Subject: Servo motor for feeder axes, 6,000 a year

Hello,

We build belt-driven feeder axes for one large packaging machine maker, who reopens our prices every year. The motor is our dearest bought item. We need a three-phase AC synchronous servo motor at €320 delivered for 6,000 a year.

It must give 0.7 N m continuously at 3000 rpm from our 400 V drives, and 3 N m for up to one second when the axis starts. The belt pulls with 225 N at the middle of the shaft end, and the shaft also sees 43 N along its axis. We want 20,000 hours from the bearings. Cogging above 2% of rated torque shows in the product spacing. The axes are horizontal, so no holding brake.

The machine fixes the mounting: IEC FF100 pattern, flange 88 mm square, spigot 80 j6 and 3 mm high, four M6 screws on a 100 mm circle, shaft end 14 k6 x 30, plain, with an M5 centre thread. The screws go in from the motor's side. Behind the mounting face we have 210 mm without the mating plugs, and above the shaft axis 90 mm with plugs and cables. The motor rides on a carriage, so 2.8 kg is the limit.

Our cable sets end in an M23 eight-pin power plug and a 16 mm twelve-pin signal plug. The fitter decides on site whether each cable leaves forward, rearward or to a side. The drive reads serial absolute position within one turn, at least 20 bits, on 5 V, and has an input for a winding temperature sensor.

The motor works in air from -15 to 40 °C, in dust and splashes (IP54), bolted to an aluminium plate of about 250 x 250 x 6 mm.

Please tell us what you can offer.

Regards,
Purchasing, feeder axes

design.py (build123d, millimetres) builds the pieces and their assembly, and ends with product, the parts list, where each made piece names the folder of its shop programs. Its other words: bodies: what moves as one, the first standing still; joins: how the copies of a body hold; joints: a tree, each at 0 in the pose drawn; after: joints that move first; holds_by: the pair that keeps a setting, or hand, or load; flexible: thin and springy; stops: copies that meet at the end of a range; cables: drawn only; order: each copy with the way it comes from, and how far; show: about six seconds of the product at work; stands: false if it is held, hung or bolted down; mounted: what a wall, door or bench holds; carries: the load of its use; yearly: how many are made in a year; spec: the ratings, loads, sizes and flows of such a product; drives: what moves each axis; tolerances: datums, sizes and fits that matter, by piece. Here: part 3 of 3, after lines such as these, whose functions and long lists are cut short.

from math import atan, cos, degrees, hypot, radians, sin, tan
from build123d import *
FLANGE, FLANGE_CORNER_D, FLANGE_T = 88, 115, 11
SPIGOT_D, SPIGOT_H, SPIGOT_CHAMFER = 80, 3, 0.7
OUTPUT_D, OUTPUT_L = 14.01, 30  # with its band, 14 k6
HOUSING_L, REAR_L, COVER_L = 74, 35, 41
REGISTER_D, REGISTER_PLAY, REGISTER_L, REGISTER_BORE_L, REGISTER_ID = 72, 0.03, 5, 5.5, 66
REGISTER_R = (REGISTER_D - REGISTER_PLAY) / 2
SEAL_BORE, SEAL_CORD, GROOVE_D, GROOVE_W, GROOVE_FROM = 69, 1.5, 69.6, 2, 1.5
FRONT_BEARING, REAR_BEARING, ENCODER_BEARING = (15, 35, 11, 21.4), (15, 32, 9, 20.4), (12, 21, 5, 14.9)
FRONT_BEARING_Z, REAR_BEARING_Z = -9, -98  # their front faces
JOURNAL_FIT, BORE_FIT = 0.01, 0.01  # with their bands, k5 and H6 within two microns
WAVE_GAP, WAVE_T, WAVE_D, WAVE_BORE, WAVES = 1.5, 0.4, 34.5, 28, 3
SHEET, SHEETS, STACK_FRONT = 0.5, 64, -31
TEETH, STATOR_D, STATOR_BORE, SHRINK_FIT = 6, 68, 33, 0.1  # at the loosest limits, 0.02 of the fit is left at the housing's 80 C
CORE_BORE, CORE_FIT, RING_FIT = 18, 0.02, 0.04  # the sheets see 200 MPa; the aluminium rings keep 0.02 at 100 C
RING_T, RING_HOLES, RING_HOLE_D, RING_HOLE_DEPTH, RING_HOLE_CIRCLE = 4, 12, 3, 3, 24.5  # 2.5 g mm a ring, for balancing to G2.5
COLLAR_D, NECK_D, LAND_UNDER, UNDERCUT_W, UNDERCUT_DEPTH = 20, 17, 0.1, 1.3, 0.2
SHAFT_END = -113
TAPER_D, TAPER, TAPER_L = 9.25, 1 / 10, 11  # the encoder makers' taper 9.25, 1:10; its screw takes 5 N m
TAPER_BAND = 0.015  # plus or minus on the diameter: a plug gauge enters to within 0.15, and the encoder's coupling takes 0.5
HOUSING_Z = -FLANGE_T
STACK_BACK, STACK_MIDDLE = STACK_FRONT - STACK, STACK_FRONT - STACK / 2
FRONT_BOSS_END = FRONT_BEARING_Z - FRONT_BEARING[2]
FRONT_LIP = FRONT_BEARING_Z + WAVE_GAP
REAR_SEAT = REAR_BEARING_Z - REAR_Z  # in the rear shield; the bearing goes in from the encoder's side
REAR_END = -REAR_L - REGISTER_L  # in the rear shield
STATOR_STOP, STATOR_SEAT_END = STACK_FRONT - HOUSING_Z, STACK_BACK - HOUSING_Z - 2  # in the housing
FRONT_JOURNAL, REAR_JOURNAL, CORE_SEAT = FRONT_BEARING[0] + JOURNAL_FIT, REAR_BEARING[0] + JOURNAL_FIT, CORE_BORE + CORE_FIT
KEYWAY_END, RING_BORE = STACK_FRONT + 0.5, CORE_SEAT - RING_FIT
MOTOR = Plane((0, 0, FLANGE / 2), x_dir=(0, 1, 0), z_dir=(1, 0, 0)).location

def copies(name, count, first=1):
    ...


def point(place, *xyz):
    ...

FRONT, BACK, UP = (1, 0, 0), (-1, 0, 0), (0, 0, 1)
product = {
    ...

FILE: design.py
    "tolerances": {
        "Housing": {"general": "ISO 2768-mK", "datums": [[0, REGISTER_D / 2 + 1.5, -HOUSING_L], [0, REGISTER_D / 2, 3 - HOUSING_L]],
                    "features": [{"at": [0, REGISTER_D / 2, 3 - HOUSING_L], "size": "H7", "ra": 1.6},
                                 {"at": [0, REGISTER_D / 2, -3], "size": "H7", "position": 0.03, "ra": 1.6},
                                 {"at": [0, STATOR_D / 2, STACK_MIDDLE - HOUSING_Z], "size": "JS7", "position": 0.03, "ra": 1.6},
                                 {"at": [0, REGISTER_D / 2 + 1.5, 0], "place": 0.03}, {"at": [0, STATOR_D / 2 - 0.5, STATOR_STOP], "place": 0.1}]},
        "Front shield": {"general": "ISO 2768-mK", "datums": [[0, REGISTER_D / 2 + 4, -FLANGE_T], [0, REGISTER_R, -FLANGE_T - GROOVE_FROM / 2]],
                         "features": [{"at": [0, REGISTER_R, -FLANGE_T - GROOVE_FROM / 2], "size": "js7", "ra": 1.6},
                                      {"at": [0, SPIGOT_D / 2, SPIGOT_H / 2], "size": [-0.007, 0.012], "position": 0.04, "ra": 1.6},  # j6
                                      {"at": [0, (FRONT_BEARING[1] + BORE_FIT) / 2, FRONT_BEARING_Z - 5], "size": "JS6", "position": 0.02, "ra": 0.8},
                                      {"at": [0, WAVE_BORE / 2 + 1, FRONT_LIP], "place": 0.05}]},
        "Rear shield": {"general": "ISO 2768-mK", "datums": [[0, REGISTER_D / 2 + 1.5, 0], [0, REGISTER_R, GROOVE_FROM / 2]],
                        "features": [{"at": [0, REGISTER_R, GROOVE_FROM / 2], "size": "js7", "ra": 1.6},
                                     {"at": [0, REGISTER_R, -REAR_L - GROOVE_FROM / 2], "size": "js7", "position": 0.05, "ra": 1.6},
                                     {"at": [0, (REAR_BEARING[1] + BORE_FIT) / 2, REAR_SEAT - 4], "size": "JS6", "position": 0.04, "ra": 0.8},
                                     {"at": [0, REAR_BEARING[1] / 2 - 1.5, REAR_SEAT], "place": 0.05},
                                     {"at": [0, REGISTER_ID / 2 + 1, REAR_END], "place": 0.05}]},
        "Cover": {"general": "ISO 2768-mK", "datums": [[0, -REGISTER_D / 2 - 1.5, 0], [0, REGISTER_D / 2, -3]],
                  "features": [{"at": [0, REGISTER_D / 2, -3], "size": "H8", "ra": 1.6}]},
        "Yoke lamination": {"general": "DIN 6930-m", "features": [{"at": [(STATOR_D + SHRINK_FIT) / 2, 0, SHEET / 2], "size": [-0.023, 0.063]}]},
        "Rotor lamination": {"general": "DIN 6930-m", "features": [{"at": [CORE_BORE / 2, 0, SHEET / 2], "size": [-0.008, 0.047]}]},  # at the tightest the sheets stay elastic
        "Balance ring": {"general": "ISO 2768-mK", "datums": [[0, RING_BORE / 2 + 1, 0]], "features": [{"at": [0, RING_BORE / 2, RING_T / 2], "size": "JS7", "ra": 1.6}]},

        "Shaft": {"general": "ISO 2768-mK", "datums": [[0, COLLAR_D / 2 - 1, FRONT_BOSS_END], [0, FRONT_JOURNAL / 2, FRONT_BEARING_Z - 5]],
                  "features": [{"at": [0, OUTPUT_D / 2, OUTPUT_L / 2], "size": [-0.009, 0.002], "position": 0.02, "ra": 0.8},  # 14.001 to 14.012, which is 14 k6
                               {"at": [0, FRONT_JOURNAL / 2, FRONT_BEARING_Z - 5], "size": "h5", "ra": 0.4},
                               {"at": [CORE_SEAT / 2, 0, STACK_MIDDLE], "size": "js5", "position": 0.02, "ra": 0.8},
                               {"at": [0, REAR_JOURNAL / 2, REAR_BEARING_Z - 5], "size": "h5", "position": 0.01, "ra": 0.4},
                               {"at": [0, 0, SHAFT_END + TAPER_L / 2], "d": TAPER_D - TAPER * TAPER_L / 2, "size": [-TAPER_BAND, TAPER_BAND], "position": 0.01, "ra": 0.4},
                               {"at": [NECK_D / 2 - 0.5, 0, REAR_BEARING_Z], "place": 0.05}, {"at": [0, TAPER_D / 2 + 1, SHAFT_END], "place": 0.08}]},
    },
    "carries": [{"on": ["Shaft-1"], "newtons": 225}],
    "stands": False,
    "mounted": ["Front shield-1"],
    "spec": {"grams": 2400, "volts": 400, "watts": 280, "ip": 54, "rpm": 3000, "celsius": [-15, 40], "mates": [["Front shield-1", "PCD 100"], ["Shaft-1", "M5"]],
             "hot": {coil: 130 for coil in copies("Stator coil", TEETH)},  # the hot spot at rated torque in air of 40 C, on a bare flange plate; the mean is 120 and the housing 80
             "loads": [{"joint": "shaft", "newton_metres": 3}, {"on": "Shaft-1", "newtons": 43, "way": list(BACK), "at": point(MOTOR, 0, 0, OUTPUT_L)}]},
}
